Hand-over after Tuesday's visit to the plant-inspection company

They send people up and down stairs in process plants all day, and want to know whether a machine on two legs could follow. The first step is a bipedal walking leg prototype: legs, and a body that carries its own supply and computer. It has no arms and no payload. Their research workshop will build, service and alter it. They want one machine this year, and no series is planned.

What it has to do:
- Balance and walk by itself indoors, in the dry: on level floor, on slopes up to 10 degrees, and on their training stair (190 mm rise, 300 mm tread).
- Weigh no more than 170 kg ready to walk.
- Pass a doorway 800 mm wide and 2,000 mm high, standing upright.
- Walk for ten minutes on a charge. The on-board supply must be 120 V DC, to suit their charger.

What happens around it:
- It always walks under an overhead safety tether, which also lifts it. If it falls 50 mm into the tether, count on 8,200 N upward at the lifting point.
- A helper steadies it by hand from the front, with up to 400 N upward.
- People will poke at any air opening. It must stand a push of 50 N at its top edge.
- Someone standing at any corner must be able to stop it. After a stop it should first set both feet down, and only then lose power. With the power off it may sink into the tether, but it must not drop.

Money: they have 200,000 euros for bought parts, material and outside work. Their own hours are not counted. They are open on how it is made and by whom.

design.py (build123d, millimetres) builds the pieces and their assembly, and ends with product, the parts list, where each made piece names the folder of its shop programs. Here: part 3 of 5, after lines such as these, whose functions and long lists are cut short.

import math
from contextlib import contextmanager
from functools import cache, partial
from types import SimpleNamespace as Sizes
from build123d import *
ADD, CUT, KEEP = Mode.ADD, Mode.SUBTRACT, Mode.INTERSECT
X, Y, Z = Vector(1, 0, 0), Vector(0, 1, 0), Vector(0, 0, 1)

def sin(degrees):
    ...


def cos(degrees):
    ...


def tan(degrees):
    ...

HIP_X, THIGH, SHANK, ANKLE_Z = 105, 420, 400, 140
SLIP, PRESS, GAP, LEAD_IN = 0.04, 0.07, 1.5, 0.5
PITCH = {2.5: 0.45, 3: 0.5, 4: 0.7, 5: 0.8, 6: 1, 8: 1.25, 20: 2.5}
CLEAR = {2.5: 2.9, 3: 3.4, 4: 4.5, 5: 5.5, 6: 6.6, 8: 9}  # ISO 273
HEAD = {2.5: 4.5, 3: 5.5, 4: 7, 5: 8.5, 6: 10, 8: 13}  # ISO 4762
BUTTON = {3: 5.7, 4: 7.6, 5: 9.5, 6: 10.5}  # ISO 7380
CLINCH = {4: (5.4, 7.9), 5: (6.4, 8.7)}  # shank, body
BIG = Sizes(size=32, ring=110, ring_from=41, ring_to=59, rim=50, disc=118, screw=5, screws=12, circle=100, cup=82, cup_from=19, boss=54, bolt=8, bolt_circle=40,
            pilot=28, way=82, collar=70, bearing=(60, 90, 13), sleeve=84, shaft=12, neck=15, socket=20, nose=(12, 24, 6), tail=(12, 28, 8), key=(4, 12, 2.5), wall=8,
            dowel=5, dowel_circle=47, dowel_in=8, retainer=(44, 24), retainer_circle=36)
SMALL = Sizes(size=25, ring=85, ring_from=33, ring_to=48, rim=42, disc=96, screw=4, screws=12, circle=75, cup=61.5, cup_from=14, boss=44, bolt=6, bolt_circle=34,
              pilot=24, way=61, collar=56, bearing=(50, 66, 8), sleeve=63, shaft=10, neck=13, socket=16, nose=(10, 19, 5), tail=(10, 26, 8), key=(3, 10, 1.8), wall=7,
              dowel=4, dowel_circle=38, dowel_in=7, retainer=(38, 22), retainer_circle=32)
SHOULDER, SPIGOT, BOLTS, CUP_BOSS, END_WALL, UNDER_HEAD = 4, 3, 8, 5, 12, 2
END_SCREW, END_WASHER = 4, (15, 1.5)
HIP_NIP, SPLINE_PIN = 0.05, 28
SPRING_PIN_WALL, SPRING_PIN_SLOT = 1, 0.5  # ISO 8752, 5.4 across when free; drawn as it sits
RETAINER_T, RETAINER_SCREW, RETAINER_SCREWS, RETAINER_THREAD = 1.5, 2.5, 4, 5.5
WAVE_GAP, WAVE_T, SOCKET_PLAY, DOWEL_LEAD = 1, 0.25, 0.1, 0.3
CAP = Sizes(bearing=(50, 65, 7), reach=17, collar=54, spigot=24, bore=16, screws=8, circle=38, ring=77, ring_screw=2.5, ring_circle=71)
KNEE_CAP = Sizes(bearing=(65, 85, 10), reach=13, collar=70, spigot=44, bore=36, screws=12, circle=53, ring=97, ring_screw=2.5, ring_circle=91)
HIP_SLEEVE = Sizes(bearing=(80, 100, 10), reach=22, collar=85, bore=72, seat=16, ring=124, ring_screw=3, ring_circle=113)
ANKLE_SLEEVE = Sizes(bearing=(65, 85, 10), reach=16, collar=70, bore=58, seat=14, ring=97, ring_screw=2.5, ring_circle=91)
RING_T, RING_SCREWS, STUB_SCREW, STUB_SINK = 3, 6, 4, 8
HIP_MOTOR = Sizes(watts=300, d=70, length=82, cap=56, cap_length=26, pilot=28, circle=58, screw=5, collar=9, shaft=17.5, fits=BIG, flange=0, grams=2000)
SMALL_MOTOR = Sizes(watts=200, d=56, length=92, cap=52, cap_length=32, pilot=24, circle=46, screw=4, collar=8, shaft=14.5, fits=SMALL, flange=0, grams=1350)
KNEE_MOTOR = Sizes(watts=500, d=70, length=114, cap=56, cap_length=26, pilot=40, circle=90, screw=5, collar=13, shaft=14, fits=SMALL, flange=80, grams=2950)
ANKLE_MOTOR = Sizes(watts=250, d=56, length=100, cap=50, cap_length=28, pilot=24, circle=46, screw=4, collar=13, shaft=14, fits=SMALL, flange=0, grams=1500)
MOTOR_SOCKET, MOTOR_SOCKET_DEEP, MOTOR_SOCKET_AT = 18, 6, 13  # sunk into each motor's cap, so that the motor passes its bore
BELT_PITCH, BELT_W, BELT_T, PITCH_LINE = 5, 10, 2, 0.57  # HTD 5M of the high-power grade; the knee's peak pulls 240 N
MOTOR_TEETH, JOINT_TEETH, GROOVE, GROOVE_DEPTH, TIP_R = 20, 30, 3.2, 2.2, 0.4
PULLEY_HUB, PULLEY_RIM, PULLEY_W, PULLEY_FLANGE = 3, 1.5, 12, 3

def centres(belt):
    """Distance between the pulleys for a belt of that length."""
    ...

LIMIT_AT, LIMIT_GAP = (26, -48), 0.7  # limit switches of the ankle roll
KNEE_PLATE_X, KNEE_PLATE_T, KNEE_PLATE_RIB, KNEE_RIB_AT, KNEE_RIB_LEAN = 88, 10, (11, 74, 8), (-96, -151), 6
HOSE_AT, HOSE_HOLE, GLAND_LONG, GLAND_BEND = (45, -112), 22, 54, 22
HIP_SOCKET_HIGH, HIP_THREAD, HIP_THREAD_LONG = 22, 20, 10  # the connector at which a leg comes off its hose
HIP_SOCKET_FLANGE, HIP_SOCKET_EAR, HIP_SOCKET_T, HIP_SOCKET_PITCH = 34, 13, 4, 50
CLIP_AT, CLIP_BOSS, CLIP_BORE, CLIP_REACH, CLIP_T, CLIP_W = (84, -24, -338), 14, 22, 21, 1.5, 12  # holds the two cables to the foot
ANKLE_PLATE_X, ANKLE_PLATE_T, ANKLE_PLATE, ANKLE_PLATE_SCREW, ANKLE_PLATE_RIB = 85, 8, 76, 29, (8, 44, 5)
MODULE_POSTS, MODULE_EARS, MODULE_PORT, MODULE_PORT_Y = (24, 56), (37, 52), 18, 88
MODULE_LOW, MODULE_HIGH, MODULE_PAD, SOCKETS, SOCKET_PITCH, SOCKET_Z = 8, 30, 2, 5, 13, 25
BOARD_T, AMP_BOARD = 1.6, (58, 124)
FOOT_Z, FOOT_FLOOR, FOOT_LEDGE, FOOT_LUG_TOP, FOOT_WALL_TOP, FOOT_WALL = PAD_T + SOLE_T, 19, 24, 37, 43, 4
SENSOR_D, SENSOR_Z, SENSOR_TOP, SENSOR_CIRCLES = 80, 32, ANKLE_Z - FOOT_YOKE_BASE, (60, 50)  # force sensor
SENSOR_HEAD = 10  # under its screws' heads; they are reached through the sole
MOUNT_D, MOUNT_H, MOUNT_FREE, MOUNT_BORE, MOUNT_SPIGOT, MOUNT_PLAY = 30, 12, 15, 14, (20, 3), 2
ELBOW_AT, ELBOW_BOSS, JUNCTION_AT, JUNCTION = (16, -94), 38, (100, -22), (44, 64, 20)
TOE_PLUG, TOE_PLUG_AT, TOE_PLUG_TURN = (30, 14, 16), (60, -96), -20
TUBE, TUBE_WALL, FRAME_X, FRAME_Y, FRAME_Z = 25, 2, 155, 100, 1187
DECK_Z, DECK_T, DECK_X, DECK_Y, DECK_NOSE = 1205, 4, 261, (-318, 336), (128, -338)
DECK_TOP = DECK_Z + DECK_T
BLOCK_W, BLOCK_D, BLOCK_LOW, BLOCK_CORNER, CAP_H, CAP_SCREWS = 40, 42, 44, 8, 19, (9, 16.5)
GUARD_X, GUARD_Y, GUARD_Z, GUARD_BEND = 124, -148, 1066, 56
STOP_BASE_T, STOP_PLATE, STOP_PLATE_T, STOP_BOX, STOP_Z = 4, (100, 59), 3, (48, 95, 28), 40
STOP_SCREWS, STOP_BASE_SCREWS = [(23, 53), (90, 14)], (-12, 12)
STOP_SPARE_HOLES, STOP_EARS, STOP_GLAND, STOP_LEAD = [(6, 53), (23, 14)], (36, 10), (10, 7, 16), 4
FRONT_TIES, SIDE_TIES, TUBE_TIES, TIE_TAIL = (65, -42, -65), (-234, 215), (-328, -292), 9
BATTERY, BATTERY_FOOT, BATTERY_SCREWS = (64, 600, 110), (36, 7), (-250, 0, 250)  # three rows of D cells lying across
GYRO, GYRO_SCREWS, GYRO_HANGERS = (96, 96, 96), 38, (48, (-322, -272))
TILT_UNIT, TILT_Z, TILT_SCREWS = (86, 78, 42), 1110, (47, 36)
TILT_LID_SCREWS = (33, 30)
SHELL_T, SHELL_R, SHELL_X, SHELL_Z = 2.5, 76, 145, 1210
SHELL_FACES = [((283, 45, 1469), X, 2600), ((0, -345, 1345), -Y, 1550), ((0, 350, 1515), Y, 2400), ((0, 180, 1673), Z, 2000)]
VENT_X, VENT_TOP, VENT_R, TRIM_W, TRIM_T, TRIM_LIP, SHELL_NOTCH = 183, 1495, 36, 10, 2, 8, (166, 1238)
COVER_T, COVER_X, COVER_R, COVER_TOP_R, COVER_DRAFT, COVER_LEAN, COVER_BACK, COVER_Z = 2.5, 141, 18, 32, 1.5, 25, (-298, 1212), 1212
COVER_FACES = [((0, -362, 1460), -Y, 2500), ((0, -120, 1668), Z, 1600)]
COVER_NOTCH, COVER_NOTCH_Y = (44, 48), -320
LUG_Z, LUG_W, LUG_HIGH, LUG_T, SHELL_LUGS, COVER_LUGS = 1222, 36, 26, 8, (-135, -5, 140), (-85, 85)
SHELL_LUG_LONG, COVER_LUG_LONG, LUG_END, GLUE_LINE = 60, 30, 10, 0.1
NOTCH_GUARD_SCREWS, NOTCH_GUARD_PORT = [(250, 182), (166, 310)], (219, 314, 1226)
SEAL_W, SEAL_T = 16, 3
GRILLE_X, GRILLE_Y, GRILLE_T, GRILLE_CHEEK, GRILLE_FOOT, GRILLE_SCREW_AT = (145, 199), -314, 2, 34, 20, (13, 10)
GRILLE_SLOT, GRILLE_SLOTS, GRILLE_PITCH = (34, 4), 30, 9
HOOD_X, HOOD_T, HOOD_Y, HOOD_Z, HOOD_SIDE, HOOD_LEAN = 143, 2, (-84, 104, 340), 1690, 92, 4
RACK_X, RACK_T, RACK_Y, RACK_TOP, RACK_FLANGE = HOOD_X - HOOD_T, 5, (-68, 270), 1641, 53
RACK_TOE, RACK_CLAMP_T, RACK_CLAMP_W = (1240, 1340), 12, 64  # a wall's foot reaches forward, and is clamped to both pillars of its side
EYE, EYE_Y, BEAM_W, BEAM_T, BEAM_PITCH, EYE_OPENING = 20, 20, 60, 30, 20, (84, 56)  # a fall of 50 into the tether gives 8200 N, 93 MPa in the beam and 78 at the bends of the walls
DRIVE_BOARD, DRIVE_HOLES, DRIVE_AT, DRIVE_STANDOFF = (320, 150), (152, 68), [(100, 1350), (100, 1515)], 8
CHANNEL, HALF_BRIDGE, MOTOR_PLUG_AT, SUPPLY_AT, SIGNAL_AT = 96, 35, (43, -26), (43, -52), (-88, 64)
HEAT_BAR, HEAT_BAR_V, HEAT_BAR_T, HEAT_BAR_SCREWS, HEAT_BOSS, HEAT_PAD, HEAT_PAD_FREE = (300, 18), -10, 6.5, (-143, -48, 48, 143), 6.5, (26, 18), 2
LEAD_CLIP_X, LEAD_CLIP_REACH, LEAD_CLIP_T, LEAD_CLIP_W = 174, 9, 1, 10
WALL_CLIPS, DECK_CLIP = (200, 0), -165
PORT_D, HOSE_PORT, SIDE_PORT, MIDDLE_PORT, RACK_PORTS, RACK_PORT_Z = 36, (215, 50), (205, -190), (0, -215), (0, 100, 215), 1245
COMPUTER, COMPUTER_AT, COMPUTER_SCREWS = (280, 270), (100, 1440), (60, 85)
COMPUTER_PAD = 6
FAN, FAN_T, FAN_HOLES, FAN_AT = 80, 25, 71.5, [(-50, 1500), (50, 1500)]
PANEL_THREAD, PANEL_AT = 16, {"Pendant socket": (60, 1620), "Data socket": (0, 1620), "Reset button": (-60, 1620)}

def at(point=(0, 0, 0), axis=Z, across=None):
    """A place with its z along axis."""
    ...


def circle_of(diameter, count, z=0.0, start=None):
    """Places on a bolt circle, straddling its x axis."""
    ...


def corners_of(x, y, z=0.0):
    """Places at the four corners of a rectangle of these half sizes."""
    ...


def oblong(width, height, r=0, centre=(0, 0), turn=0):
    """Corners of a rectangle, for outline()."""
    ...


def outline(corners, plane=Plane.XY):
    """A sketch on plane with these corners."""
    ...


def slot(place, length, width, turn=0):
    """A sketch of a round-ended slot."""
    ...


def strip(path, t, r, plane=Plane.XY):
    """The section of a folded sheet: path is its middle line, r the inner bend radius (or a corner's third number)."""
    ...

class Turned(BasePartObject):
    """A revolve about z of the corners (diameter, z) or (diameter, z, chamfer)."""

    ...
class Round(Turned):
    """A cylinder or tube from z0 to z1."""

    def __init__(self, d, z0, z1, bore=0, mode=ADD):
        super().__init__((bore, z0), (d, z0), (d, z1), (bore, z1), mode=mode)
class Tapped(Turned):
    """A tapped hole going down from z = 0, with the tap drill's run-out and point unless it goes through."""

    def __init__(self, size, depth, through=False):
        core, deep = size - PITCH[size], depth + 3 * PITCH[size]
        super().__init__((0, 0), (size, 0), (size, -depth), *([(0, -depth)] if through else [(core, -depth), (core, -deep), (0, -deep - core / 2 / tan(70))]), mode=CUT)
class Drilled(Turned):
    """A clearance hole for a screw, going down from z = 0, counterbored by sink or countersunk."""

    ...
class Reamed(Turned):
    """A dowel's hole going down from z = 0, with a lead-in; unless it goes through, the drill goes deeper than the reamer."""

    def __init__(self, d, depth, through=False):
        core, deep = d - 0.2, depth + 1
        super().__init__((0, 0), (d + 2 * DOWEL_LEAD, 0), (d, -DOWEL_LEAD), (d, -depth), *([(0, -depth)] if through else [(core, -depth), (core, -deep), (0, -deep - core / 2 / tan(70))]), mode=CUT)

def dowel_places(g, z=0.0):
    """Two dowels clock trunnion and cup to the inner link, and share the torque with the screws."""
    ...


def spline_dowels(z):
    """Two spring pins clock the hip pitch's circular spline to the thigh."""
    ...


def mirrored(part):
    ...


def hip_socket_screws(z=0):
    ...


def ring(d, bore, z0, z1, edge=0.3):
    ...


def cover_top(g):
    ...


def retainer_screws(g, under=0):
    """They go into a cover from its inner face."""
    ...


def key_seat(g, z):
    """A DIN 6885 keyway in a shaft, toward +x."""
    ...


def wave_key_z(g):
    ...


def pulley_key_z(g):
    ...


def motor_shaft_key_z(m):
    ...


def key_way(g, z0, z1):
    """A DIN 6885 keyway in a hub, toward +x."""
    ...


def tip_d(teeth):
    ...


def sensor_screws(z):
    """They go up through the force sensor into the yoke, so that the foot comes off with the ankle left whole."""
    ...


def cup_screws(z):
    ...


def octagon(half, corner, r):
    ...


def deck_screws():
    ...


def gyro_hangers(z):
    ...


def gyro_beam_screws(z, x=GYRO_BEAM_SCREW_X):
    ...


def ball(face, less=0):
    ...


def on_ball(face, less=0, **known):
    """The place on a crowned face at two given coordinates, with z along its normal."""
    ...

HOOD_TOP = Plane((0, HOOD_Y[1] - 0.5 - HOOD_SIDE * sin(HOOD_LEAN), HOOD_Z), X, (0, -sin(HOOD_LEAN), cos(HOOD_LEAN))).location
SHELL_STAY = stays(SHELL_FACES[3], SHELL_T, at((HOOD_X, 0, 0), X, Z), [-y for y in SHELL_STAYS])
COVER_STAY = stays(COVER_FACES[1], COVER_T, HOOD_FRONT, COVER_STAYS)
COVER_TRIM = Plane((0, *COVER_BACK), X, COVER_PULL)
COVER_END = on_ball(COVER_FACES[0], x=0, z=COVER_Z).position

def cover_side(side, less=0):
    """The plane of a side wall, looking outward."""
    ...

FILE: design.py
@cache
def cover_form(less=0):
    """The centre cover as a solid, running past its lower and rear edges."""
    with BuildPart() as form:
        extrude(outline(oblong(400, 700, 0, (0, 270)), COVER_TRIM.offset(-25)), 350)
        for side in (1, -1):
            split(bisect_by=cover_side(side, less), keep=Keep.BOTTOM)
        for face in COVER_FACES:
            add(ball(face, less), mode=KEEP)
        balls = form.faces().filter_by(GeomType.SPHERE)
        fillet([e for e in form.edges() if all(any(e.is_same(k) for k in f.edges()) for f in balls)], COVER_TOP_R - less)
        for side in (1, -1):
            wall = max(form.faces().filter_by(GeomType.PLANE), key=lambda f: side * f.center().X)
            fillet([e for e in wall.edges() if e.geom_type != GeomType.LINE], COVER_R - less)
    return form.part


def cover_notch():
    """The finger notch in the top."""
    return oblong(*COVER_NOTCH, 12, (0, COVER_NOTCH_Y))


@cache
def make_centre_cover():
    with BuildPart() as cover:
        add(cover_form())
        add(cover_form(COVER_T), mode=CUT)
        split(bisect_by=COVER_TRIM)
        split(bisect_by=Plane(COVER_END, X, COVER_TRIM.y_dir))
        extrude(outline(cover_notch(), Plane.XY.offset(VENT_TOP)), 200, mode=CUT)
        with Locations(*COVER_STAY.screws):
            Round(CLEAR[4], -COVER_T - 1, 1, mode=CUT)
    return cover.part


LUG_LEAN = math.degrees(math.asin((SHELL_FACES[0][0][2] - LUG_Z) / SHELL_FACES[0][2]))


def lug_place(spot):
    """On the deck, under a spot of a cover's inner face, with x pointing outward."""
    out = spot.z_axis.direction
    return at((spot.position.X, spot.position.Y, DECK_TOP), Z, (out.X, out.Y, 0))


def shell_lugs():
    return [lug_place(on_ball(SHELL_FACES[0], SHELL_T, y=y, z=LUG_Z)) for y in SHELL_LUGS]


def cover_lugs():
    return [lug_place(on_ball(COVER_FACES[0], COVER_T, x=x, z=LUG_Z)) for x in COVER_LUGS]


def lug_screws(lugs, long):
    """They go in from under the deck, where the rail and the boxes leave them free."""
    return [p * Pos(LUG_END - long, 0, -DECK_T) * Rot(X=180) for p in lugs]


def lug(long):
    """Bonded inside a cover's lower edge."""
    high, lean = LUG_Z - DECK_TOP + SHELL_T * sin(LUG_LEAN), tan(LUG_LEAN)
    with BuildPart() as part:
        extrude(outline([(-long, 0), (-high * lean - GLUE_LINE, 0), ((LUG_HIGH - high) * lean - GLUE_LINE, LUG_HIGH), (-LUG_T, LUG_HIGH), (-LUG_T, LUG_T, 7), (-long, LUG_T)], Plane.XZ), LUG_W / 2, both=True)
        with Locations(Pos(LUG_END - long, 0, LUG_T)):
            Tapped(5, LUG_T, through=True)
    return part.part


@cache
def make_shell_lug():
    return lug(SHELL_LUG_LONG)


@cache
def make_cover_lug():
    return lug(COVER_LUG_LONG)


def seal_place(side):
    """The two bands are cut alike, and lie with opposite faces on the cover."""
    wall = cover_side(side)
    return Plane(wall.origin, wall.x_dir, wall.z_dir * side).location * Pos(Z=SEAL_T * (side - 1) / 2)


@cache
def make_seal_band():
    """Fills the seam between the centre cover and a shell."""
    path = [(-337, VENT_TOP), (-323, 1618, 62), (-140, 1649)]
    flat = [cover_side(1).to_local_coords(Vector(COVER_X, *p[:2])) for p in path]
    with BuildPart() as band:
        extrude(strip([(p.X, p.Y, *c[2:]) for p, c in zip(flat, path)], SEAL_W, 0), SEAL_T)
    return band.part


GRILLE_MID = (GRILLE_X[0] + GRILLE_X[1]) / 2
GRILLE_SCREWS = [(GRILLE_MID + i * GRILLE_SCREW_AT[0], GRILLE_Y + GRILLE_SCREW_AT[1]) for i in (1, -1)]


@cache
def make_vent_grille():
    """Drawn about the middle of its width."""
    t, high, bend = GRILLE_T / 2, VENT_TOP + 14 - DECK_TOP, 2 * GRILLE_T
    x = (GRILLE_X[1] - GRILLE_X[0]) / 2 - t
    with BuildPart() as grille:
        extrude(strip([(-x, GRILLE_CHEEK), (-x, t), (x, t), (x, GRILLE_CHEEK)], GRILLE_T, GRILLE_T), high)
        extrude(outline(oblong(2 * x + GRILLE_T, 2 * (bend + GRILLE_T))), bend + GRILLE_T, mode=CUT)  # where the bends would meet
        extrude(strip([(GRILLE_FOOT, t), (t, t), (t, high)], GRILLE_T, GRILLE_T, Plane.YZ), x + t - bend, both=True)
        with BuildSketch(Plane.XZ):
            with Locations((0, high / 2 + 4)):
                with GridLocations(0, GRILLE_PITCH, 1, GRILLE_SLOTS):
                    SlotOverall(*GRILLE_SLOT)
        extrude(amount=-GRILLE_T, mode=CUT)
        with Locations(*[Pos(i * GRILLE_SCREW_AT[0], GRILLE_SCREW_AT[1], GRILLE_T) for i in (1, -1)]):
            Drilled(4, GRILLE_T)
    return grille.part


HOOD_SCREW_Z, HOOD_SCREWS, REAR_FOOT_SCREWS = HOOD_Z - 76, (75, 135), [(x, HOOD_Y[2] - 16) for x in (-100, 100)]


def hood_screws(hood, sides=(1, -1)):
    """hood: 0 for the front one, 1 for the rear. On each side a screw of its own, then the one that it shares with a stay."""
    shared = SHELL_STAY.places[hood].position
    return [at((side * HOOD_X, y, z), X * side) for y, z in ((HOOD_SCREWS[hood], HOOD_SCREW_Z), (shared.Y, shared.Z)) for side in sides]


@cache
def make_front_hood():
    t, x, long, top = HOOD_T / 2, HOOD_X - HOOD_T / 2, HOOD_Y[1] - HOOD_Y[0], HOOD_TOP
    with BuildPart() as hood:
        extrude(strip([(-x, -HOOD_SIDE), (-x, -t), (x, -t), (x, -HOOD_SIDE)], HOOD_T, HOOD_T, Plane(top * Plane.XZ.location)), long - 11)
        extrude(strip([(-20, -t), (6 + t - long, -t), (6 + t - long, -60)], HOOD_T, HOOD_T, Plane(top * Plane.YZ.location)), x - t - HOOD_T, both=True)
        with Locations(*hood_screws(0)):
            Drilled(4, HOOD_T)
        with Locations(*COVER_STAY.places):
            Round(CLINCH[4][0], -HOOD_T, 0, mode=CUT)
        extrude(slot(top * Pos(Y=EYE_Y - top.position.Y), *EYE_OPENING, 90), -HOOD_T, mode=CUT)
        extrude(outline(oblong(BEAM_W + 4, 2 * BEAM_T, 6, (EYE_Y, RACK_TOP - BEAM_T - 4)), Plane.YZ), HOOD_X, both=True, mode=CUT)  # for the heads of the beam's screws
    return hood.part


def fan_places():
    return [at((x, HOOD_Y[2] - HOOD_T, z), -Y) for x, z in FAN_AT]


def panel_place(name):
    x, z = PANEL_AT[name]
    return at((x, HOOD_Y[2], z), Y)


@cache
def make_rear_hood():
    t, x, (_, y0, y1) = HOOD_T / 2, HOOD_X - HOOD_T / 2, HOOD_Y
    with BuildPart() as hood:
        extrude(strip([(y0, HOOD_Z - t), (y1 - t, HOOD_Z - t), (y1 - t, DECK_TOP + t), (y1 - 25, DECK_TOP + t)], HOOD_T, HOOD_T, Plane.YZ), x - t - HOOD_T, both=True)
        extrude(strip([(-x, HOOD_Z - HOOD_SIDE), (-x, HOOD_Z - t), (x, HOOD_Z - t), (x, HOOD_Z - HOOD_SIDE)], HOOD_T, HOOD_T, Plane.XZ.offset(-y0)), y0 - y1 + 7)
        extrude(strip([(-x, y1 - 60), (-x, y1 - t), (x, y1 - t), (x, y1 - 60)], HOOD_T, HOOD_T, Plane.XY.offset(DECK_TOP + 7)), HOOD_Z - HOOD_SIDE - DECK_TOP - 8)
        with Locations(*hood_screws(1)):
            Drilled(4, HOOD_T)
        with Locations(*map(panel_place, PANEL_AT)):
            Round(PANEL_THREAD + 0.3, -HOOD_T, 0, mode=CUT)
        with Locations(*[Pos(*p, DECK_TOP + HOOD_T) for p in REAR_FOOT_SCREWS]):
            Round(CLINCH[4][0], -HOOD_T, 0, mode=CUT)
        for fan in fan_places():
            with BuildSketch(Plane(fan)):
                with Locations(*corners_of(FAN_HOLES / 2, FAN_HOLES / 2)):
                    Circle(CLEAR[4] / 2)
                for k in range(-3, 4):
                    with Locations((0, 9 * k)):
                        SlotOverall(round(2 * math.sqrt(37**2 - (9 * k) ** 2)), 6)
            extrude(amount=-HOOD_T, mode=CUT)
    return hood.part


# ================================================================ deck and rack
RACK_FEET = [(RACK_X + 17, y) for y in (-45, 45, 160, 250)]
POWER_UNITS = {"Contactor": (-92, -254, (70, 80, 80)), "Fuse holder": (0, -282, (26, 70, 40)), "Braking resistor": (88, -256, (50, 104, 30)), "Converter": (0, -135, (200, 90, 110)),
               "Safety relay": (190, -245, (56, 66, 70)), "Precharge unit": (-190, -245, (56, 66, 70))}
DECK_PORTS, HOSE_PORTS = [(i * SIDE_PORT[0], SIDE_PORT[1]) for i in (1, -1)] + [MIDDLE_PORT], [(i * HOSE_PORT[0], HOSE_PORT[1]) for i in (1, -1)]


def unit_screws(name):
    x, y, (_, long, _) = POWER_UNITS[name]
    return [(x, y + j * (long / 2 - 5)) for j in (1, -1)]


PLUG_AT, PLUG_EAR_T = [(92, -184), (-192, -250)], 4.5


@cache
def make_deck():
    (y0, y1), (nose_x, nose_y) = DECK_Y, DECK_NOSE
    half = [(nose_x - 14, nose_y, 6), (nose_x, y0 - 10, 6), (nose_x, y0 + 32, 2), (HOOD_X + 2, y0 + 32, 2), (HOOD_X + 2, y0, 3), (200, y0, 20), (DECK_X - 7, y0 + 70, 40),
            (DECK_X, -130, 40), (DECK_X, 125, 40), (DECK_X + 4, 160, 40), (DECK_X - 2, y1 - 17, 70), (HOOD_X + 2, y1 - 10, 2), (HOOD_X + 2, y1, 4)]  # it floors the shells, to their walls
    both = lambda spots: [(i * x, y, DECK_TOP) for x, y in spots for i in (1, -1)]
    with BuildPart() as deck:
        extrude(outline(half + [(-x, y, r) for x, y, r in half[::-1]], Plane.XY.offset(DECK_Z)), DECK_T)
        with BuildSketch(Plane.XY.offset(DECK_Z)):
            with Locations((HIP_X, 0), (-HIP_X, 0)):
                Circle(SMALL_MOTOR.d / 2 + 3)
            with Locations(*DECK_PORTS, *HOSE_PORTS):
                Circle(PORT_D / 2)
            add(outline(oblong(180, 190, 20, (0, 170))))
        extrude(amount=DECK_T, mode=CUT)
        with Locations(*pillar_screws(DECK_TOP), *gyro_hangers(DECK_TOP), *gyro_beam_screws(DECK_TOP)):
            Drilled(5, DECK_T)
        with Locations(*both([(GUARD_X, GUARD_Y)])):
            Drilled(8, DECK_T)
        with Locations(*[(*p, DECK_TOP) for p in REAR_FOOT_SCREWS]):
            Drilled(4, DECK_T)
        with Locations(*both(RACK_FEET)):
            Round(CLINCH[5][0], -DECK_T, 0, mode=CUT)
        with Locations(*[(*p, DECK_TOP) for name in POWER_UNITS for p in unit_screws(name)], *[(*p, DECK_TOP) for p in PLUG_AT], *both(NOTCH_GUARD_SCREWS), *both(GRILLE_SCREWS),
                       *both([(LEAD_CLIP_X, y) for y in (*WALL_CLIPS, DECK_CLIP)])):
            Tapped(4, DECK_T, through=True)
        with Locations(*both([(p.position.X, p.position.Y) for p in lug_screws(shell_lugs(), SHELL_LUG_LONG) + lug_screws(cover_lugs()[1:], COVER_LUG_LONG)])):
            Drilled(5, DECK_T)
    return deck.part


def drive_board_places(side=1):
    return [at((side * (RACK_X + DRIVE_STANDOFF), y, z), X * side, Y * side) for y, z in DRIVE_AT]


def drive_holes():
    return corners_of(*DRIVE_HOLES) + corners_of(CHANNEL / 2, DRIVE_HOLES[1])


def hood_nuts(side=1):
    return [p * Pos(Z=-HOOD_T - RACK_T) * Rot(X=180) for hood in (0, 1) for p in hood_screws(hood, [side])]


def beam_screws(x):
    return [at((x, EYE_Y + k * BEAM_PITCH, RACK_TOP - BEAM_T / 2), X * x) for k in (-1, 0, 1)]


def pillar_screws(z, sides=(1, -1)):
    return [Pos(side * p.position.X, j * FRAME_Y + p.position.Y, z) for p in deck_screws() for side in sides for j in (1, -1)]


def heat_bar_place(board):
    return board * Pos(0, HEAT_BAR_V, -DRIVE_STANDOFF)


def heat_pads(z=0):
    """Along a heat bar: the middle of each half bridge."""
    return [Pos(k * CHANNEL + i * HALF_BRIDGE / 2, 0, z) for k in (-1, 0, 1) for i in (-1, 1)]


def heat_bosses(z=0, v=0):
    """Along a heat bar: a screw on each side of every half bridge."""
    return [Pos(k * CHANNEL + i * HALF_BRIDGE, v, z) for k in (-1, 0, 1) for i in (-1, 0, 1)]


def lead_clips():
    """From the rear forward, on the wall's foot, its clamps and the deck; their loops lie outboard."""
    foot = DECK_TOP + RACK_T
    spots = [(y, foot) for y in WALL_CLIPS] + [(j * FRAME_Y, foot + RACK_CLAMP_T) for j in (1, -1)] + [(DECK_CLIP, DECK_TOP)]
    return [Pos(LEAD_CLIP_X, y, z) for y, z in sorted(spots, reverse=True)]


def computer_screws():
    return [at((RACK_X, *COMPUTER_AT), X) * p for p in corners_of(*COMPUTER_SCREWS)]


@cache
def make_left_rack_wall():
    t, x, (y0, y1), toe = RACK_T / 2, RACK_X - RACK_T / 2, RACK_Y, -FRAME_Y - RACK_CLAMP_W / 2
    with BuildPart() as wall:
        extrude(strip([(RACK_X + RACK_FLANGE, DECK_TOP + t), (x, DECK_TOP + t), (x, RACK_TOP)], RACK_T, RACK_T, Plane.XZ.offset(-toe)), toe - y1)
        extrude(outline([(toe, RACK_TOE[0]), (y0, RACK_TOE[1], 30), (y0, RACK_TOP), (toe, RACK_TOP)], Plane.YZ), RACK_X, mode=CUT)
        with Locations(*[(*p, DECK_TOP + RACK_T) for p in RACK_FEET], *pillar_screws(DECK_TOP + RACK_T, [1])):
            Drilled(5, RACK_T)
        with Locations(*[(LEAD_CLIP_X, y, DECK_TOP + RACK_T) for y in WALL_CLIPS]):
            Drilled(4, RACK_T)
        with Locations(*beam_screws(RACK_X)):
            Drilled(8, RACK_T)
        for board in drive_board_places():
            with Locations(*[board * p * Pos(Z=-DRIVE_STANDOFF) for p in drive_holes()], *[heat_bar_place(board) * Pos(u) for u in HEAT_BAR_SCREWS]):
                Tapped(3, RACK_T, through=True)
        with Locations(*hood_nuts()):
            Round(CLINCH[4][0], -RACK_T, 0, mode=CUT)
        with Locations(*computer_screws()):
            Drilled(5, RACK_T)
        with Locations(*[at((RACK_X, y, RACK_PORT_Z), X) for y in RACK_PORTS]):
            Round(PORT_D, -RACK_T, 0, mode=CUT)
    return wall.part


@cache
def make_right_rack_wall():
    return mirrored(make_left_rack_wall())

@cache
def make_rack_clamp():
    """Drawn like the pillar under it. It holds a wall's foot down close to the bend."""
    x0, x1 = RACK_X + RACK_T + 1, RACK_X + RACK_FLANGE
    with BuildPart() as clamp:
        extrude(outline(oblong(x1 - x0, RACK_CLAMP_W, 3, ((x0 + x1) / 2, 0)), Plane.XY.offset(DECK_TOP + RACK_T)), RACK_CLAMP_T)
        with Locations(*[p * Pos(Z=DECK_T + RACK_T + RACK_CLAMP_T) for p in deck_screws()]):
            Drilled(5, RACK_CLAMP_T)
        with Locations((LEAD_CLIP_X, 0, DECK_TOP + RACK_T + RACK_CLAMP_T)):
            Tapped(4, RACK_CLAMP_T, through=True)
    return clamp.part


@cache
def make_lifting_beam():
    """Stands between the rack's walls, which it pulls in their own planes."""
    end = RACK_X - RACK_T
    with BuildPart() as beam:
        extrude(outline(oblong(2 * end, BEAM_W, 0, (0, EYE_Y)), Plane.XY.offset(RACK_TOP)), -BEAM_T)
        with Locations(*beam_screws(end), *beam_screws(-end)):
            Tapped(8, 20)
        with Locations((0, EYE_Y, RACK_TOP)):
            Tapped(EYE, BEAM_T, through=True)
    return beam.part


@cache
def make_heat_bar():
    """Takes the bridges' heat from the back of a drive board to the rack's wall, which the fans sweep."""
    with BuildPart() as bar:
        extrude(outline(oblong(*HEAT_BAR, 2)), HEAT_BAR_T)
        with Locations(*heat_bosses(DRIVE_STANDOFF)):
            Round(HEAT_BOSS, HEAT_BAR_T - DRIVE_STANDOFF, 0)
            Tapped(3, DRIVE_STANDOFF, through=True)
        with Locations(*[(u, 0, HEAT_BAR_T) for u in HEAT_BAR_SCREWS]):
            Drilled(3, HEAT_BAR_T, countersunk=True)
    return bar.part


@cache
def make_drive_board():
    with BuildPart() as board:
        extrude(outline(oblong(*DRIVE_BOARD, 3)), BOARD_T)
        with Locations(*drive_holes(), *heat_bosses(v=HEAT_BAR_V)):
            Hole(1.6, 2 * BOARD_T)
    return board.part


# ================================================================ bought pieces
def hexagon(across_flats, z=0):
    return outline([(across_flats / 2 / cos(30) * cos(60 * k), across_flats / 2 / cos(30) * sin(60 * k)) for k in range(6)], Plane.XY.offset(z))


@cache
def make_screw(standard, d, length):
    tip = [(d, -length, 0.12 * d), (0, -length)]
    with BuildPart() as screw:
        if standard == "ISO4762":
            top = d
            Turned((0, d), (HEAD[d], d, 0.1 * d), (HEAD[d], 0), (d, 0), *tip)
        elif standard == "ISO10642":
            top = 0
            Turned((0, 0), (2.24 * d, 0), (d, -0.62 * d), *tip)
        elif standard == "ISO4026":
            top = 0
            Turned((0, 0), (d, 0), *tip)
        elif standard == "TAPPING":
            top = 2.4
            Turned((0, top), (3.6, top), (5.5, 1.3), (5.5, 0), (d, 0), (d, 2.3 - length), (0.6, -length), (0, -length))
        else:
            top = 0.55 * d
            Turned((0, top), (0.7 * d, top), (0.87 * BUTTON[d], 0.27 * d), (BUTTON[d], 0.08 * d), (BUTTON[d], 0), (d, 0), *tip)
        extrude(hexagon((0.8 if standard == "ISO4762" else 0.5) * d, top), -0.4 * d, mode=CUT)
    return screw.part


def inner_ring_d(size):
    return round(size[0] + 0.32 * (size[1] - size[0]), 1)


@cache
def make_inner_ring(size):
    return ring(inner_ring_d(size), size[0], 0, size[2], 0.2)


@cache
def make_outer_ring(size):
    """With its balls or rollers and its seals."""
    return ring(size[1], inner_ring_d(size) + 0.6, 0, size[2], 0.3)


@cache
def make_circular_spline(size):
    g = BIG if size == BIG.size else SMALL
    with BuildPart() as spline:
        add(ring(g.ring, g.cup + 0.6, g.ring_from, g.ring_to, LEAD_IN))
        with Locations(*circle_of(g.circle, g.screws, g.ring_to)):
            Drilled(g.screw, g.ring_to - g.ring_from)
        if g is BIG:
            with Locations(*spline_dowels(g.ring_to)):
                Reamed(g.dowel, g.ring_to - g.ring_from, through=True)
    return spline.part


@cache
def make_flexspline(size):
    g = BIG if size == BIG.size else SMALL
    z, top = g.cup_from, g.cup_from + CUP_BOSS
    with BuildPart() as cup:
        Turned((g.pilot, z), (g.boss, z), (g.boss, z + 1.5), (g.cup - 1, z + 1.5, 1), (g.cup - 1, g.ring_from), (g.cup, g.ring_from + 1), (g.cup, g.ring_to - 1), (g.cup - 2.6, g.ring_to - 1),
               (g.cup - 2.6, z + 2.5, 0.5), (g.boss, z + 2.5), (g.boss, top), (g.pilot, top))
        with Locations(*circle_of(g.bolt_circle, BOLTS, top)):
            Drilled(g.bolt, CUP_BOSS)
        with Locations(*[p * Rot(X=180) for p in dowel_places(g, z)]):
            Reamed(g.dowel, CUP_BOSS, through=True)
    return cup.part


@cache
def make_wave_generator(size):
    g = BIG if size == BIG.size else SMALL
    z0, z1, d = g.ring_from, g.ring_to, g.cup - 3
    with BuildPart() as plug:
        Turned((g.shaft, z0), (g.shaft + 10, z0), (g.shaft + 10, z0 + 5), (d - 20, z0 + 5), (d - 20, z0 + 2), (d, z0 + 2, LEAD_IN), (d, z1 - 2, LEAD_IN), (d - 20, z1 - 2), (d - 20, z1 - 5),
               (g.shaft + 8, z1 - 5), (g.shaft + 8, z1 - 1), (g.shaft + 5, z1 - 1), (g.shaft + 5, z1), (g.shaft, z1))
        key_way(g, z0, z1)
    return plug.part


MOTORS = {"Hip motor": HIP_MOTOR, "Small motor": SMALL_MOTOR, "Knee motor": KNEE_MOTOR, "Ankle motor": ANKLE_MOTOR}


@cache
def make_stator(name):
    """A motor's face is at z = 0, and its shaft points to +z."""
    m = MOTORS[name]
    way, room = m.fits.neck + 0.4, m.d - 20
    with BuildPart() as stator:
        Turned((way, 2), (m.pilot - SLIP, 2, 0.3), (m.pilot - SLIP, 0), (m.d, 0, LEAD_IN), (m.d, -m.length, 1), (8.4, -m.length), (8.4, 8 - m.length), (room, 8 - m.length), (room, -14), (way, -14))
        if m.flange:
            extrude(outline(oblong(m.flange, m.flange, 10)), -12)
            Round(way, -14, 2, mode=CUT)
        with Locations(*circle_of(m.circle, 4)):
            Round(m.screw, -12, 0, mode=CUT)
    return stator.part


@cache
def make_rotor(name):
    m = MOTORS[name]
    g, end, armature = m.fits, m.collar + m.shaft, m.d - 22
    with BuildPart() as rotor:
        Turned((0, end), (g.shaft, end, LEAD_IN), (g.shaft, m.collar), (g.neck, m.collar), (g.neck, -14.5), (armature, -14.5), (armature, 26 - m.length), (24, 26 - m.length), (24, 8.5 - m.length),
               (8, 8.5 - m.length), (8, -m.length - 10), (0, -m.length - 10))
        key_seat(g, motor_shaft_key_z(m))
        with Locations(Pos(Z=end)):
            Round(END_SCREW, -12, 0, mode=CUT)
    return rotor.part


def motor_socket(m):
    """One keyed socket for armature and encoder: in the tail of a hip motor, whose cap lies in a sleeve, and in the side of the others' caps."""
    tail = -m.length - m.cap_length
    return at((0, 0, tail), -Z) if m is HIP_MOTOR else at((m.cap / 2, 0, tail + MOTOR_SOCKET_AT), X)


@cache
def make_encoder(name):
    m = MOTORS[name]
    with BuildPart() as encoder:
        Turned((9, -m.length), (m.cap, -m.length), (m.cap, -m.length - m.cap_length, 1.5), (0, -m.length - m.cap_length), (0, -m.length - 11), (9, -m.length - 11))
        with BuildSketch(Plane(motor_socket(m))):
            Circle(MOTOR_SOCKET / 2)
            with Locations((0, MOTOR_SOCKET / 2)):
                Rectangle(3, 3, mode=CUT)
        extrude(amount=-MOTOR_SOCKET_DEEP, mode=CUT)
    return encoder.part


@cache
def make_key(width, length):
    with BuildPart() as key:
        extrude(slot(at(axis=X, across=Z), length, width), width)
    return key.part


@cache
def make_dowel(d, length):
    with BuildPart() as dowel:
        Turned((0, 0), (d, 0, 0.4), (d, length, 0.4), (0, length))
    return dowel.part


@cache
def make_spring_pin():
    with BuildPart() as pin:
        add(make_dowel(BIG.dowel, SPLINE_PIN))
        Hole(BIG.dowel / 2 - SPRING_PIN_WALL)
        Box(BIG.dowel, SPRING_PIN_SLOT, SPLINE_PIN, align=(Align.MIN, Align.CENTER, Align.MIN), mode=CUT)
    return pin.part


def wave_washers(g):
    """Outside diameter and bore: behind the nose bearing's outer ring, and on a motor's shaft under the input shaft's socket."""
    return (g.nose[1] - 0.2, g.nose[1] - 4), (g.shaft + 5, g.shaft + 0.2)


@cache
def make_wave_washer(d, bore):
    """As it sits, pressed to half its free height."""
    with BuildPart() as washer:
        extrude(strip([(k * d / 4, WAVE_T / 2 if k % 2 else WAVE_GAP - WAVE_T / 2) for k in range(-3, 4)], WAVE_T, 1, Plane.XZ), d, both=True)
        Round(d, 0, WAVE_GAP, bore, mode=KEEP)
    return washer.part


@cache
def make_end_washer():
    return ring(END_WASHER[0], CLEAR[END_SCREW], 0, END_WASHER[1], 0.2)


@cache
def make_belt(length):
    """The joint's pulley is at the origin, the motor's toward +y."""
    # It has teeth that lie in the pulleys' grooves; only its back is drawn
    with BuildPart() as belt:
        with BuildSketch():
            for more, mode in ((BELT_T, ADD), (0, CUT)):
                big, small, span = tip_d(JOINT_TEETH) / 2 + more, tip_d(MOTOR_TEETH) / 2 + more, centres(length)
                s = (big - small) / span
                c = math.sqrt(1 - s * s)
                with BuildLine():
                    Line((big * c, big * s), (small * c, span + small * s))
                    ThreePointArc((small * c, span + small * s), (0, span + small), (-small * c, span + small * s))
                    Line((-small * c, span + small * s), (-big * c, big * s))
                    ThreePointArc((-big * c, big * s), (0, -big), (big * c, big * s))
                make_face(mode=mode)
        extrude(amount=BELT_W / 2, both=True)
    return belt.part


@cache
def make_force_sensor():
    with BuildPart() as sensor:
        Turned((0, SENSOR_Z), (SENSOR_D, SENSOR_Z, 1), (SENSOR_D, SENSOR_TOP - 3, 1), (64, SENSOR_TOP - 3), (64, SENSOR_TOP), (20 - SLIP, SENSOR_TOP), (20 - SLIP, SENSOR_TOP + 3, LEAD_IN), (0, SENSOR_TOP + 3))
        with Locations(*cup_screws(SENSOR_Z)):
            Round(6, -12, 0, mode=CUT)
        with Locations(*sensor_screws(SENSOR_Z)):
            Drilled(6, SENSOR_TOP - SENSOR_Z, SENSOR_TOP - SENSOR_Z - SENSOR_HEAD)
        with Locations(at((0, 0, FOOT_WALL_TOP + 9), -Y)):
            Round(12, SENSOR_D / 2 - 1, SENSOR_D / 2 + 14)
    return sensor.part


@cache
def make_rubber_mount():
    """As it sits, squeezed; its spigot lies in the foot's web, under z = 0."""
    d, long = MOUNT_SPIGOT
    with BuildPart() as mount:
        Turned((MOUNT_BORE, -long), (d, -long, LEAD_IN), (d, 0), (MOUNT_D, 0), (MOUNT_D, MOUNT_H), (MOUNT_BORE, MOUNT_H))
    return mount.part


@cache
def make_hip_socket():
    """The leg's four cables are threaded first, and their crimped contacts pushed into it from behind. Two screws hold its flange to the thigh."""
    top, floor, spigot = HIP_SOCKET_HIGH, HIP_SOCKET_HIGH - HIP_THREAD_LONG, HOSE_HOLE - 0.1
    r, ear = HIP_SOCKET_FLANGE / 2, HIP_SOCKET_EAR / 2
    taper = math.degrees(math.asin(2 * (r - ear) / HIP_SOCKET_PITCH))
    with BuildPart() as socket:
        extrude(outline([(r / cos(taper), 0, r), (0, r / sin(taper), ear), (-r / cos(taper), 0, r), (0, -r / sin(taper), ear)]), HIP_SOCKET_T)
        Turned((0, -10), (spigot, -10, LEAD_IN), (spigot, 0), (29, 0), (29, top), (HIP_THREAD, top), (HIP_THREAD, floor), (0, floor))
        Round(18, -10, floor - 4, mode=CUT)
        with Locations(*hip_socket_screws(HIP_SOCKET_T)):
            Drilled(5, HIP_SOCKET_T)
    return socket.part


@cache
def make_hose_gland():
    """The plug on the hose's end, with an elbow that turns the hose toward +x."""
    top, nose = HIP_SOCKET_HIGH, HIP_SOCKET_HIGH - HIP_THREAD_LONG + 1
    with BuildPart() as gland:
        Turned((0, nose), (HIP_THREAD, nose, LEAD_IN), (HIP_THREAD, top), (29, top), (26, top + 2), (26, 28), (32, 32), (32, GLAND_LONG - 6), (26, GLAND_LONG), (17, GLAND_LONG), (17, top), (0, top))
        with BuildSketch(Plane.XY.offset(GLAND_LONG)):
            Circle(12.5)
            Circle(10.2, mode=CUT)
        revolve(axis=Axis((GLAND_BEND, 0, GLAND_LONG), Y), revolution_arc=90)
    return gland.part


@cache
def make_elbow_plug():
    with BuildPart() as elbow:
        Turned((0, -9), (8, -9), (8, 0), (24, 0), (24, 34, 5), (0, 34))
        with Locations(at((0, 0, 23), X)):
            Round(20, 0, 26)
    return elbow.part


@cache
def make_toe_plug():
    """The mated plug and socket in the force sensor's lead."""
    long, w, high = TOE_PLUG
    with BuildPart() as plug:
        extrude(outline(oblong(long, w, 2)), high)
        extrude(outline(oblong(long / 2, w / 3), Plane.XY.offset(high)), 2)
    return plug.part


def p_clip(bore, reach, t, w, middle):
    """Its screw is on the z axis, and its loop lies toward +x, with its middle at that height."""
    with BuildPart() as clip:
        with BuildSketch(Plane.XZ):
            add(outline([(-w / 2, 0), (reach, 0), (reach, t), (-w / 2, t)]))
            with Locations((reach, middle)):
                Circle(bore / 2 + t)
                Circle(bore / 2, mode=CUT)
        extrude(amount=w / 2, both=True)
        with Locations(Pos(Z=t)):
            Drilled(4, t)
    return clip.part


@cache
def make_cable_clip():
    return p_clip(CLIP_BORE, CLIP_REACH, CLIP_T, CLIP_W, CLIP_BORE / 2 + CLIP_T - 0.2)


LEAD_CLIP_Z = STOP_LEAD / 2 + LEAD_CLIP_T + 0.2


@cache
def make_lead_clip():
    return p_clip(STOP_LEAD, LEAD_CLIP_REACH, LEAD_CLIP_T, LEAD_CLIP_W, LEAD_CLIP_Z)


@cache
def make_tie_mount():
    with BuildPart() as mount:
        extrude(outline(oblong(19, 19, 1.5)), 1.5)
        extrude(outline(oblong(9, 9, 1)), 4.5)
        extrude(outline(oblong(4, 1.5, 0, (0, 2.25)), Plane.XZ), 5, both=True, mode=CUT)
    return mount.part


@cache
def make_junction_box():
    w, long, high = JUNCTION
    with BuildPart() as box:
        extrude(outline(oblong(w, long, 4)), 3)
        extrude(outline(oblong(w, long - 22, 3)), high)
        with Locations(*[(0, y, 3) for y in (-26, 26)]):
            Drilled(4, 3)
    return box.part


@cache
def make_spacer(length):
    """Hexagon spacer M3, female above; the short one is male below, the long one female."""
    with BuildPart() as spacer:
        extrude(hexagon(5.5), length)
        Round(3, 0, 6, mode=CUT) if length == MODULE_HIGH else Round(3, -6, 0)
        Round(3, length - 6, length, mode=CUT)
    return spacer.part


@cache
def make_signal_socket():
    with BuildPart() as socket:
        Turned((0, -5), (5.25, -5), (5.25, 0), (7, 0), (7, 2), (5, 2), (5, 5), (6.5, 5), (6.5, 11, 1), (0, 11))
    return socket.part


@cache
def make_limit_switch():
    """Inductive, M5; its thread sets the gap, and its nut locks it."""
    with BuildPart() as switch:
        Round(5, LIMIT_GAP - ANKLE_SLEEVE.reach, 7)
        extrude(hexagon(8), 2.5)
    return switch.part


@cache
def make_feed_through():
    with BuildPart() as bush:
        Turned((0, -10), (MODULE_PORT - 0.2, -10, LEAD_IN), (MODULE_PORT - 0.2, 0), (MODULE_PORT + 3, 0), (MODULE_PORT + 3, 2, LEAD_IN), (0, 2))
    return bush.part


@cache
def make_grommet(hole, t, bore=None):
    """For a sheet that lies from z = -t to 0."""
    bore = bore or hole - 6
    with BuildPart() as grommet:
        Turned((bore, -t - 2.5, 1), (hole + 2, -t - 2.5, 1), (hole + 2, -t), (hole, -t), (hole, 0), (hole + 4, 0), (hole + 4, 2.5, 1), (bore, 2.5, 1))
    return grommet.part


@cache
def make_hose_grommet():
    """Its bore grips in a groove of the hose."""
    return make_grommet(PORT_D, DECK_T, 19.5)


@cache
def make_clinch_nut(size):
    with BuildPart() as nut:
        Turned((size, -0.9), (CLINCH[size][0], -0.9), (CLINCH[size][0], 0), (CLINCH[size][1], 0), (CLINCH[size][1], 2), (size, 2))
    return nut.part


@cache
def make_knob_screw():
    with BuildPart() as knob:
        z = (BLOCK_W - TUBE) / 2 + 8
        Turned((0, 0), (6, 0, 0.6), (6, z), (12, z), (12, z + 8), (22, z + 8, 1), (22, z + 20, 2), (0, z + 20))
    return knob.part


@cache
def make_tube_insert():
    """Over its knurl it is 0.2 larger than the tube's bore."""
    return ring(TUBE - 2 * TUBE_WALL + 0.2, 8, -20, 0)


@cache
def make_eye_bolt():
    """DIN 580, M20; a shim turns its ring into the way that the machine walks."""
    with BuildPart() as eye:
        Turned((0, -30), (EYE, -30, 1.5), (EYE, 0), (40, 0), (40, 8), (22, 14), (0, 14))
        with Locations(at((0, 0, 35), X)):
            Torus(28, 8, mode=ADD)
    return eye.part


@cache
def make_heat_pad():
    with BuildPart() as pad:
        extrude(outline(oblong(*HEAT_PAD)), DRIVE_STANDOFF - HEAT_BAR_T)
    return pad.part


@cache
def make_panel_part(cap):
    """A socket or a button for a panel that lies under z = 0; cap is how far its middle stands out of its collar, or sinks in."""
    with BuildPart() as part:
        Turned((0, -24), (PANEL_THREAD, -24, LEAD_IN), (PANEL_THREAD, 0), (22, 0), (22, 8, 1), (13, 8), (13, 8 + cap), (0, 8 + cap))
    return part.part


@cache
def make_panel_nut():
    with BuildPart() as nut:
        extrude(hexagon(19), 3)
        Round(PANEL_THREAD, 0, 3, mode=CUT)
    return nut.part


@cache
def make_cable_tie():
    """Round the rail, which runs along z, and the stop lead, which lies toward +x."""
    r, lead = TUBE / 2, STOP_LEAD / 2
    spread = math.degrees(math.asin((r - lead) / (r + lead)))
    with BuildPart() as tie:
        with BuildSketch():
            for more, mode in ((1, ADD), (0, CUT)):
                big, small = (r + more) * Vector(sin(spread), cos(spread)), Vector(r + lead, 0) + (lead + more) * Vector(sin(spread), cos(spread))
                with BuildLine():
                    Line(big, small)
                    ThreePointArc(small, (r + 2 * lead + more, 0), (small.X, -small.Y))
                    Line((small.X, -small.Y), (big.X, -big.Y))
                    ThreePointArc((big.X, -big.Y), (-r - more, 0), big)
                make_face(mode=mode)
            with Locations((-r - 2.5, 0)):
                Rectangle(4, 5)
            with Locations((-r - 4, 0)):
                Rectangle(TIE_TAIL, 1, align=(Align.MAX, Align.CENTER))
        extrude(amount=1.8, both=True)
    return tie.part


def stop_axis():
    return at((STOP_BOX[1], STOP_Z, -STOP_BOX[2] / 2 - 1), X)


@cache
def make_stop_switch():
    """Drawn on the back of its plate."""
    start, end, deep = STOP_BOX
    with BuildPart() as switch:
        for x, thick in ((10, 8), (start, deep)):
            extrude(outline([(x, 9, 2), (end, 9, 2), (end, 57, 2), (x, 57, 2)]), -thick)
        extrude(outline(oblong(*STOP_EARS, 1), Plane(stop_axis())), 22)
        with Locations(stop_axis()):
            Turned((0, 0), (26, 0), (26, 6), (30, 6), (30, 22, 1), (0, 22))
            Round(23, 15, 22, mode=CUT)
        with Locations(stop_axis() * Pos(X=STOP_GLAND[2] - STOP_Z)):
            Turned((0, 0), (STOP_GLAND[0], 0), (STOP_GLAND[0], STOP_GLAND[1], 1), (0, STOP_GLAND[1]))
        with Locations(*STOP_SCREWS):
            Round(3, -8, 0, mode=CUT)
    return switch.part


@cache
def make_stop_switch_mirrored():
    return mirrored(make_stop_switch())


@cache
def make_stop_button():
    with BuildPart() as button:
        Turned((0, 15), (22, 15), (22, 23, 1), (0, 23))
    return button.part


def thread_list(d, places, depth, male=False, pitch=None):
    return [{"male": male, "d": d, "pitch": pitch or PITCH[d], "from": tuple(p.position), "to": tuple((p * Pos(Z=-depth)).position)} for p in places]


def unit(size, d, places, depth=10, r=3):
    """A boxed unit standing on z = 0, with tapped holes."""
    with BuildPart() as box:
        extrude(outline(oblong(*size[:2], r)), size[2])
        with Locations(*places):
            Round(d, -depth, 0, mode=CUT)
    return box.part


BATTERY_HOLES = [at((0, y, 0), -Z) for y in BATTERY_SCREWS]
GYRO_HOLES = [p * Rot(X=180) for p in corners_of(GYRO_SCREWS, GYRO_SCREWS)]
COMPUTER_SIZE = (2 * (RACK_X - RACK_T - COMPUTER_PAD), *COMPUTER)
COMPUTER_HOLES = [at((side * (RACK_X - RACK_T), 0, COMPUTER[1] / 2), X * side) * p for side in (1, -1) for p in corners_of(*COMPUTER_SCREWS)]


@cache
def make_battery():
    with BuildPart() as pack:
        add(unit(BATTERY, 6, BATTERY_HOLES))
        with BuildSketch():
            Rectangle(*BATTERY[:2])
            Rectangle(BATTERY_FOOT[0], BATTERY[1], mode=CUT)
        extrude(amount=BATTERY_FOOT[1], mode=CUT)
    return pack.part


@cache
def make_gyro_unit():
    return unit(GYRO, 5, GYRO_HOLES)


@cache
def make_computer():
    with BuildPart() as cage:
        add(unit(COMPUTER_SIZE, 5, COMPUTER_HOLES))
        with Locations(*COMPUTER_HOLES):
            Round(16, -COMPUTER_PAD, 0, 5)
        with BuildSketch(Plane.XZ.offset(COMPUTER[0] / 2)):  # the gaps between its cards
            with Locations((0, COMPUTER[1] / 2)):
                with GridLocations(20.3, 0, 11, 1):
                    Rectangle(14, COMPUTER[1] - 36)
        extrude(amount=30 - COMPUTER[0], mode=CUT)
    return cage.part


@cache
def make_power_unit(name):
    w, long, high = POWER_UNITS[name][2]
    with BuildPart() as box:
        extrude(outline(oblong(w, long, 3)), 4)
        extrude(outline(oblong(w, long - 22, 3)), high)
        with Locations(*[(0, j * (long / 2 - 5), 4) for j in (1, -1)]):
            Drilled(4, 4)
    return box.part


@cache
def make_inclinometer():
    (w, h, deep), c = TILT_UNIT, 10
    with BuildPart() as tilt:
        extrude(outline(oblong(2 * TILT_SCREWS[0] + 8, h + 4, 2)), 2)
        extrude(outline(octagon(w / 2, c, 1)), deep)
        extrude(outline(oblong(w + 20, h + 4)), deep, mode=KEEP)
        with Locations(*corners_of(*TILT_SCREWS, 2)):
            Drilled(3, 2)
        with Locations(*corners_of(*TILT_LID_SCREWS, deep)):
            Turned((0, 0), (5.5, 0), (5.5, 2, 0.8), (0, 2))
    return tilt.part


@cache
def make_fan():
    with BuildPart() as fan:
        extrude(outline(oblong(FAN, FAN, 4)), FAN_T)
        Round(FAN - 4, 0, FAN_T, 34, mode=CUT)
        for k in range(7):
            extrude(outline(oblong(24, 5, 0, (27 * cos(360 * k / 7), 27 * sin(360 * k / 7)), 360 * k / 7), Plane.XY.offset(4)), FAN_T - 8)
        with Locations(*corners_of(FAN_HOLES / 2, FAN_HOLES / 2)):
            Round(4, 0, FAN_T, mode=CUT)
    return fan.part


@cache
def make_plug_cluster():
    """Three keyed power plugs on a carrier that hangs under the deck."""
    with BuildPart() as plugs:
        extrude(outline(oblong(30, 26, 3, (0, -1))), -PLUG_EAR_T)
        extrude(outline([(-8, 0), (8, 0), (8, -70), (-8, -70)], Plane.XZ.offset(-12)), 4)
        for x, z, turn in ((8, -64, 35), (-6, -98, 25), (22, -96, 40)):
            extrude(outline(oblong(22, 40, 2, (x, z), turn), Plane.XZ.offset(-12)), 12 + abs(x) / 8)
        with Locations((0, -8, 0)):
            Drilled(4, PLUG_EAR_T)
    return plugs.part


# ================================================================ where every copy goes, on which body, and in which order
# Every screw in the legs, and the eye, goes in with medium threadlocker; those of cups and circular splines are of class 12.9.
PLACES, BODIES, JOINS, STEPS, SCREWS, DOWELS, WAVE_WASHERS = {}, {"body": []}, [], [[]], {}, {}, {}
JOINTS, COUPLES, DRIVES, CABLES = [], [], [], []
SCREW_NAMES = {"ISO4762": "Cap screw", "ISO10642": "Countersunk screw", "ISO7380": "Button screw", "ISO4026": "Set screw", "TAPPING": "Tapping screw"}


def copy(piece, place, body):
    PLACES.setdefault(piece, []).append(place)
    BODIES.setdefault(body, []).append(name := f"{piece}-{len(PLACES[piece])}")
    return name


def way_of(place):
    return place.z_axis.direction


def step(names, way=None, travel=80, **more):
    STEPS[-1].append({"put": list(names), **({"from": tuple(way), "travel": travel} if way is not None else {}), **more})


def fit(piece, place, body, way=None, travel=80, join=None):
    """One copy, which comes along its own z unless way says otherwise; the first of a group just lies there."""
    name = copy(piece, place, body)
    step([name], (way_of(place) if way is None else way) if STEPS[-1] else None, travel)
    JOINS.extend([[name, *join]] if join else [])
    return name


def screw_in(size, length, places, body, standard="ISO4762", travel=0):
    piece = f"{SCREW_NAMES[standard]} M{size}x{length}".replace("screw M2.9", "screw 2.9")
    SCREWS[piece], ways = (standard, size, length), {}
    for place in places:
        ways.setdefault(tuple(round(v, 4) for v in way_of(place)), []).append(copy(piece, place, body))
    for way, names in ways.items():
        step(names, way, travel or length + 15)


def bearing_name(size):
    return {BIG.bearing: "RB6013", SMALL.bearing: "RA5008", CAP.bearing: "6810", KNEE_CAP.bearing: "6813", HIP_SLEEVE.bearing: "6816", BIG.nose: "6901", SMALL.nose: "6800", BIG.tail: "6001", SMALL.tail: "6000"}[size]


def fit_bearing(size, place, inner_body, outer_body, way=None, travel=80):
    rings = [copy(f"Bearing {bearing_name(size)} {ring}", place, body) for ring, body in (("inner", inner_body), ("outer", outer_body))]
    step(rings, way_of(place) if way is None else way, travel)
    return rings


@contextmanager
def aside(name, way, travel):
    """What is built on the bench, and then put in as one."""
    STEPS.append([])
    yield
    steps = STEPS.pop()
    STEPS[-1].append({"group": name, "steps": steps})
    step([f"@{name}"], way, travel)


def fit_key(g, place, z, body):
    return fit(f"Key {g.key[0]}x{g.key[1]}", place * Pos(g.shaft / 2 - g.key[2], 0, z), body, place.x_axis.direction, 15)


def fit_wave_washer(size, place, body):
    WAVE_WASHERS[piece := f"Wave washer {round(size[0])}"] = size
    fit(piece, place, body, travel=40)


def fit_motor(name, place, body, rotor_body, turn=0, washer=False):
    """turn: where its socket looks, in degrees about the shaft."""
    m, case = MOTORS[name], place * Rot(Z=turn)
    parts = [copy(f"{name} {part}", where, on) for part, where, on in (("stator", case, body), ("rotor", place, rotor_body), ("encoder", case, body))]
    step(parts, way_of(place) * -1 if STEPS[-1] else None, 160)
    if washer:
        fit_wave_washer(wave_washers(m.fits)[1], place * Pos(Z=m.collar), rotor_body)
    fit_key(m.fits, place, motor_shaft_key_z(m), rotor_body)
    return parts[:2]


def fit_end(place, body):
    fit("End washer", place, body, travel=30)
    screw_in(END_SCREW, 10, [place * Pos(Z=END_WASHER[1])], body)


def fit_dowels(g, place, inner, link, length=None):
    length = length or g.dowel_in + g.cup_from + CUP_BOSS
    DOWELS[piece := f"Dowel {g.dowel}x{length}"] = (g.dowel, length)
    for p in dowel_places(g, -g.dowel_in):
        fit(piece, place * p, inner, join=(link, "press"))


def fit_output_bearing(g, size, place, inner, outer, way, piece=None):
    """On the bench the bearing goes onto its trunnion and the spacer is pressed on behind it; the three go in as one."""
    with aside(f"{inner} bearing in {outer}", way, 80):
        journal = fit(piece or f"{size} trunnion", place, inner)
        fit_bearing(g.bearing, place * Pos(Z=SHOULDER), inner, outer, -way_of(place), 40)
        fit(f"{size} spacer", place, inner, -way_of(place), 30, (journal, "press"))


def fit_cup(g, place, inner, rise=0, thread=11):
    cup, top = fit(f"Flexspline {g.size}", place * Pos(Z=rise), inner), g.cup_from + CUP_BOSS + rise
    screw_in(g.bolt, top + thread, [place * p for p in circle_of(g.bolt_circle, BOLTS, top)], inner, travel=80)
    return cup


def fit_reducer(g, place, inner, outer, link, ring_place=None, thread=11):
    """Dowels, output bearing, cup and circular spline, from outside the fork."""
    size = "Large" if g is BIG else "Small"
    fit_dowels(g, place, inner, link)
    fit_output_bearing(g, size, place, inner, outer, way_of(place))
    fit(f"{size} clamp sleeve", place, outer)
    cup = fit_cup(g, place, inner, thread=thread)
    return cup, fit(f"Circular spline {g.size}", ring_place or place, outer)


def fit_ring_screws(g, place, outer, under=UNDER_HEAD):
    screw_in(g.screw, 30 if g is BIG else 25, [place * p for p in circle_of(g.circle, g.screws, g.ring_to + under)], outer)


def fit_support(s, place, journal, ring_piece, inner, outer, housing, cross=None, ring_place=None):
    ring_place = (ring_place or place) * Pos(Z=s.reach)
    fit(journal, place, inner, travel=60, join=cross and (cross, "press"))
    if not cross:
        screw_in(STUB_SCREW, s.reach + RING_T - STUB_SINK + 8, [place * p for p in circle_of(s.circle, s.screws, s.reach + RING_T - STUB_SINK)], inner)
    rings = fit_bearing(s.bearing, place * Pos(Z=s.reach - s.bearing[2]), inner, outer, travel=40)
    if s is not CAP:  # no room for a shoulder: the seat is N7
        JOINS.append([rings[1], housing, "press"])
    fit(ring_piece, ring_place, outer, travel=30)
    screw_in(s.ring_screw, 8, [ring_place * p for p in circle_of(s.ring_circle, RING_SCREWS, RING_T)], outer)


def fit_outer_motor(joint, g, name, adapter, place, outer, turn=0):
    """A motor on the reducer's cover, with the wave generator on its shaft."""
    m, rotor = MOTORS[name], f"{joint} rotor"
    face = place * Pos(Z=g.ring_to + m.collar) * Rot(X=180)
    with aside(f"{joint} motor", way_of(place), 60):
        motor = fit_motor(name, face, outer, rotor, turn)
        fit(adapter, place, outer, -way_of(place), 60)
        screw_in(m.screw, 2 * m.screw + 2, [face * p for p in circle_of(m.circle, 4, m.collar - m.screw - 0.5)], outer)
        wave = fit(f"Wave generator {g.size}", place, rotor, -way_of(place), 40)
        fit_end(face * Pos(Z=m.collar + g.ring_to - g.ring_from), rotor)
    fit_ring_screws(g, place, outer)
    return motor, wave


def fit_inner_motor(joint, g, name, shaft, place, cross):
    """A motor inside a cross, with its input shaft."""
    m, rotor, face = MOTORS[name], f"{joint} rotor", place * Pos(Z=-END_WALL)
    with aside(f"{joint} motor", -way_of(place), 220):
        motor = fit_motor(name, face, cross, rotor, 90, washer=True)
        fit(shaft, place, rotor, travel=40)
    screw_in(m.screw, 16 if g is BIG else 12, [place * p for p in circle_of(m.circle, 4, -m.screw - 1)], cross, travel=90)
    return motor


def fit_wave(g, place, body):
    fit_key(g, place, wave_key_z(g), body)
    return fit(f"Wave generator {g.size}", place, body, travel=50)


def fit_retainer(g, place, body):
    """On the inner face of a cover that lies on the bench."""
    fit(f"{'Large' if g is BIG else 'Small'} bearing retainer", place * Pos(Z=g.ring_to - RETAINER_T), body, -way_of(place), 30)
    screw_in(RETAINER_SCREW, 6, [place * p for p in retainer_screws(g, RETAINER_T)], body)


def fit_pulley(piece, place, body):
    name = fit(piece, place, body, travel=40)
    return name, place * Pos(Z=PULLEY_HUB + PULLEY_RIM + PULLEY_W)


def fit_belt_drive(joint, g, place, shaft, disc, name, plate, face, length, inner, outer):
    """Input shaft and cover of a reducer, then the motor on its plate, the pulleys and the belt."""
    m, driven, rotor, out = MOTORS[name], f"{joint} input", f"{joint} rotor", way_of(place)
    fit_wave_washer(wave_washers(g)[0], place * Pos(Z=g.cup_from - g.nose[2] - WAVE_GAP), inner)
    fit_bearing(g.nose, place * Pos(Z=g.cup_from - g.nose[2]), driven, inner)
    with aside(f"{joint} input shaft", out, 80):
        fit(shaft, place, driven)
        wave = fit_wave(g, place, driven)
    with aside(f"{joint} cover", out, 60):
        fit(disc, place, outer)
        fit_bearing(g.tail, place * Pos(Z=g.ring_to), driven, outer, -out, 30)
        fit_retainer(g, place, outer)
    fit_ring_screws(g, place, outer)
    fit_key(SMALL, place, pulley_key_z(g), driven)
    with aside(f"{joint} motor", out, 150):
        motor = fit_motor(name, face, outer, rotor, math.copysign(90, -out.X))
        fit(*plate, outer, out, 50)
        screw_in(m.screw, 20 if m.flange else 12, [face * p for p in circle_of(m.circle, 4, KNEE_PLATE_T if m.flange else ANKLE_PLATE_T - 4)], outer)
    big, big_end = fit_pulley("Joint pulley", place * Pos(Z=cover_top(g)), driven)
    small, small_end = fit_pulley("Motor pulley", face * Pos(Z=m.collar), rotor)
    middle = (big_end * Pos(Z=-PULLEY_W / 2)).position
    belt = copy(f"Belt {length}", at(middle, X, (small_end.position - big_end.position).cross(X)), outer)
    step([belt], out, 25)  # slid on before the flanges, with the motor drawn toward the joint
    for flange, end, body in (("Joint pulley flange", big_end, driven), ("Motor pulley flange", small_end, rotor)):
        fit(flange, end, body, travel=20)
        screw_in(END_SCREW, 12, [end * Pos(Z=PULLEY_FLANGE)], body)
    return motor, wave, (big, small, belt)
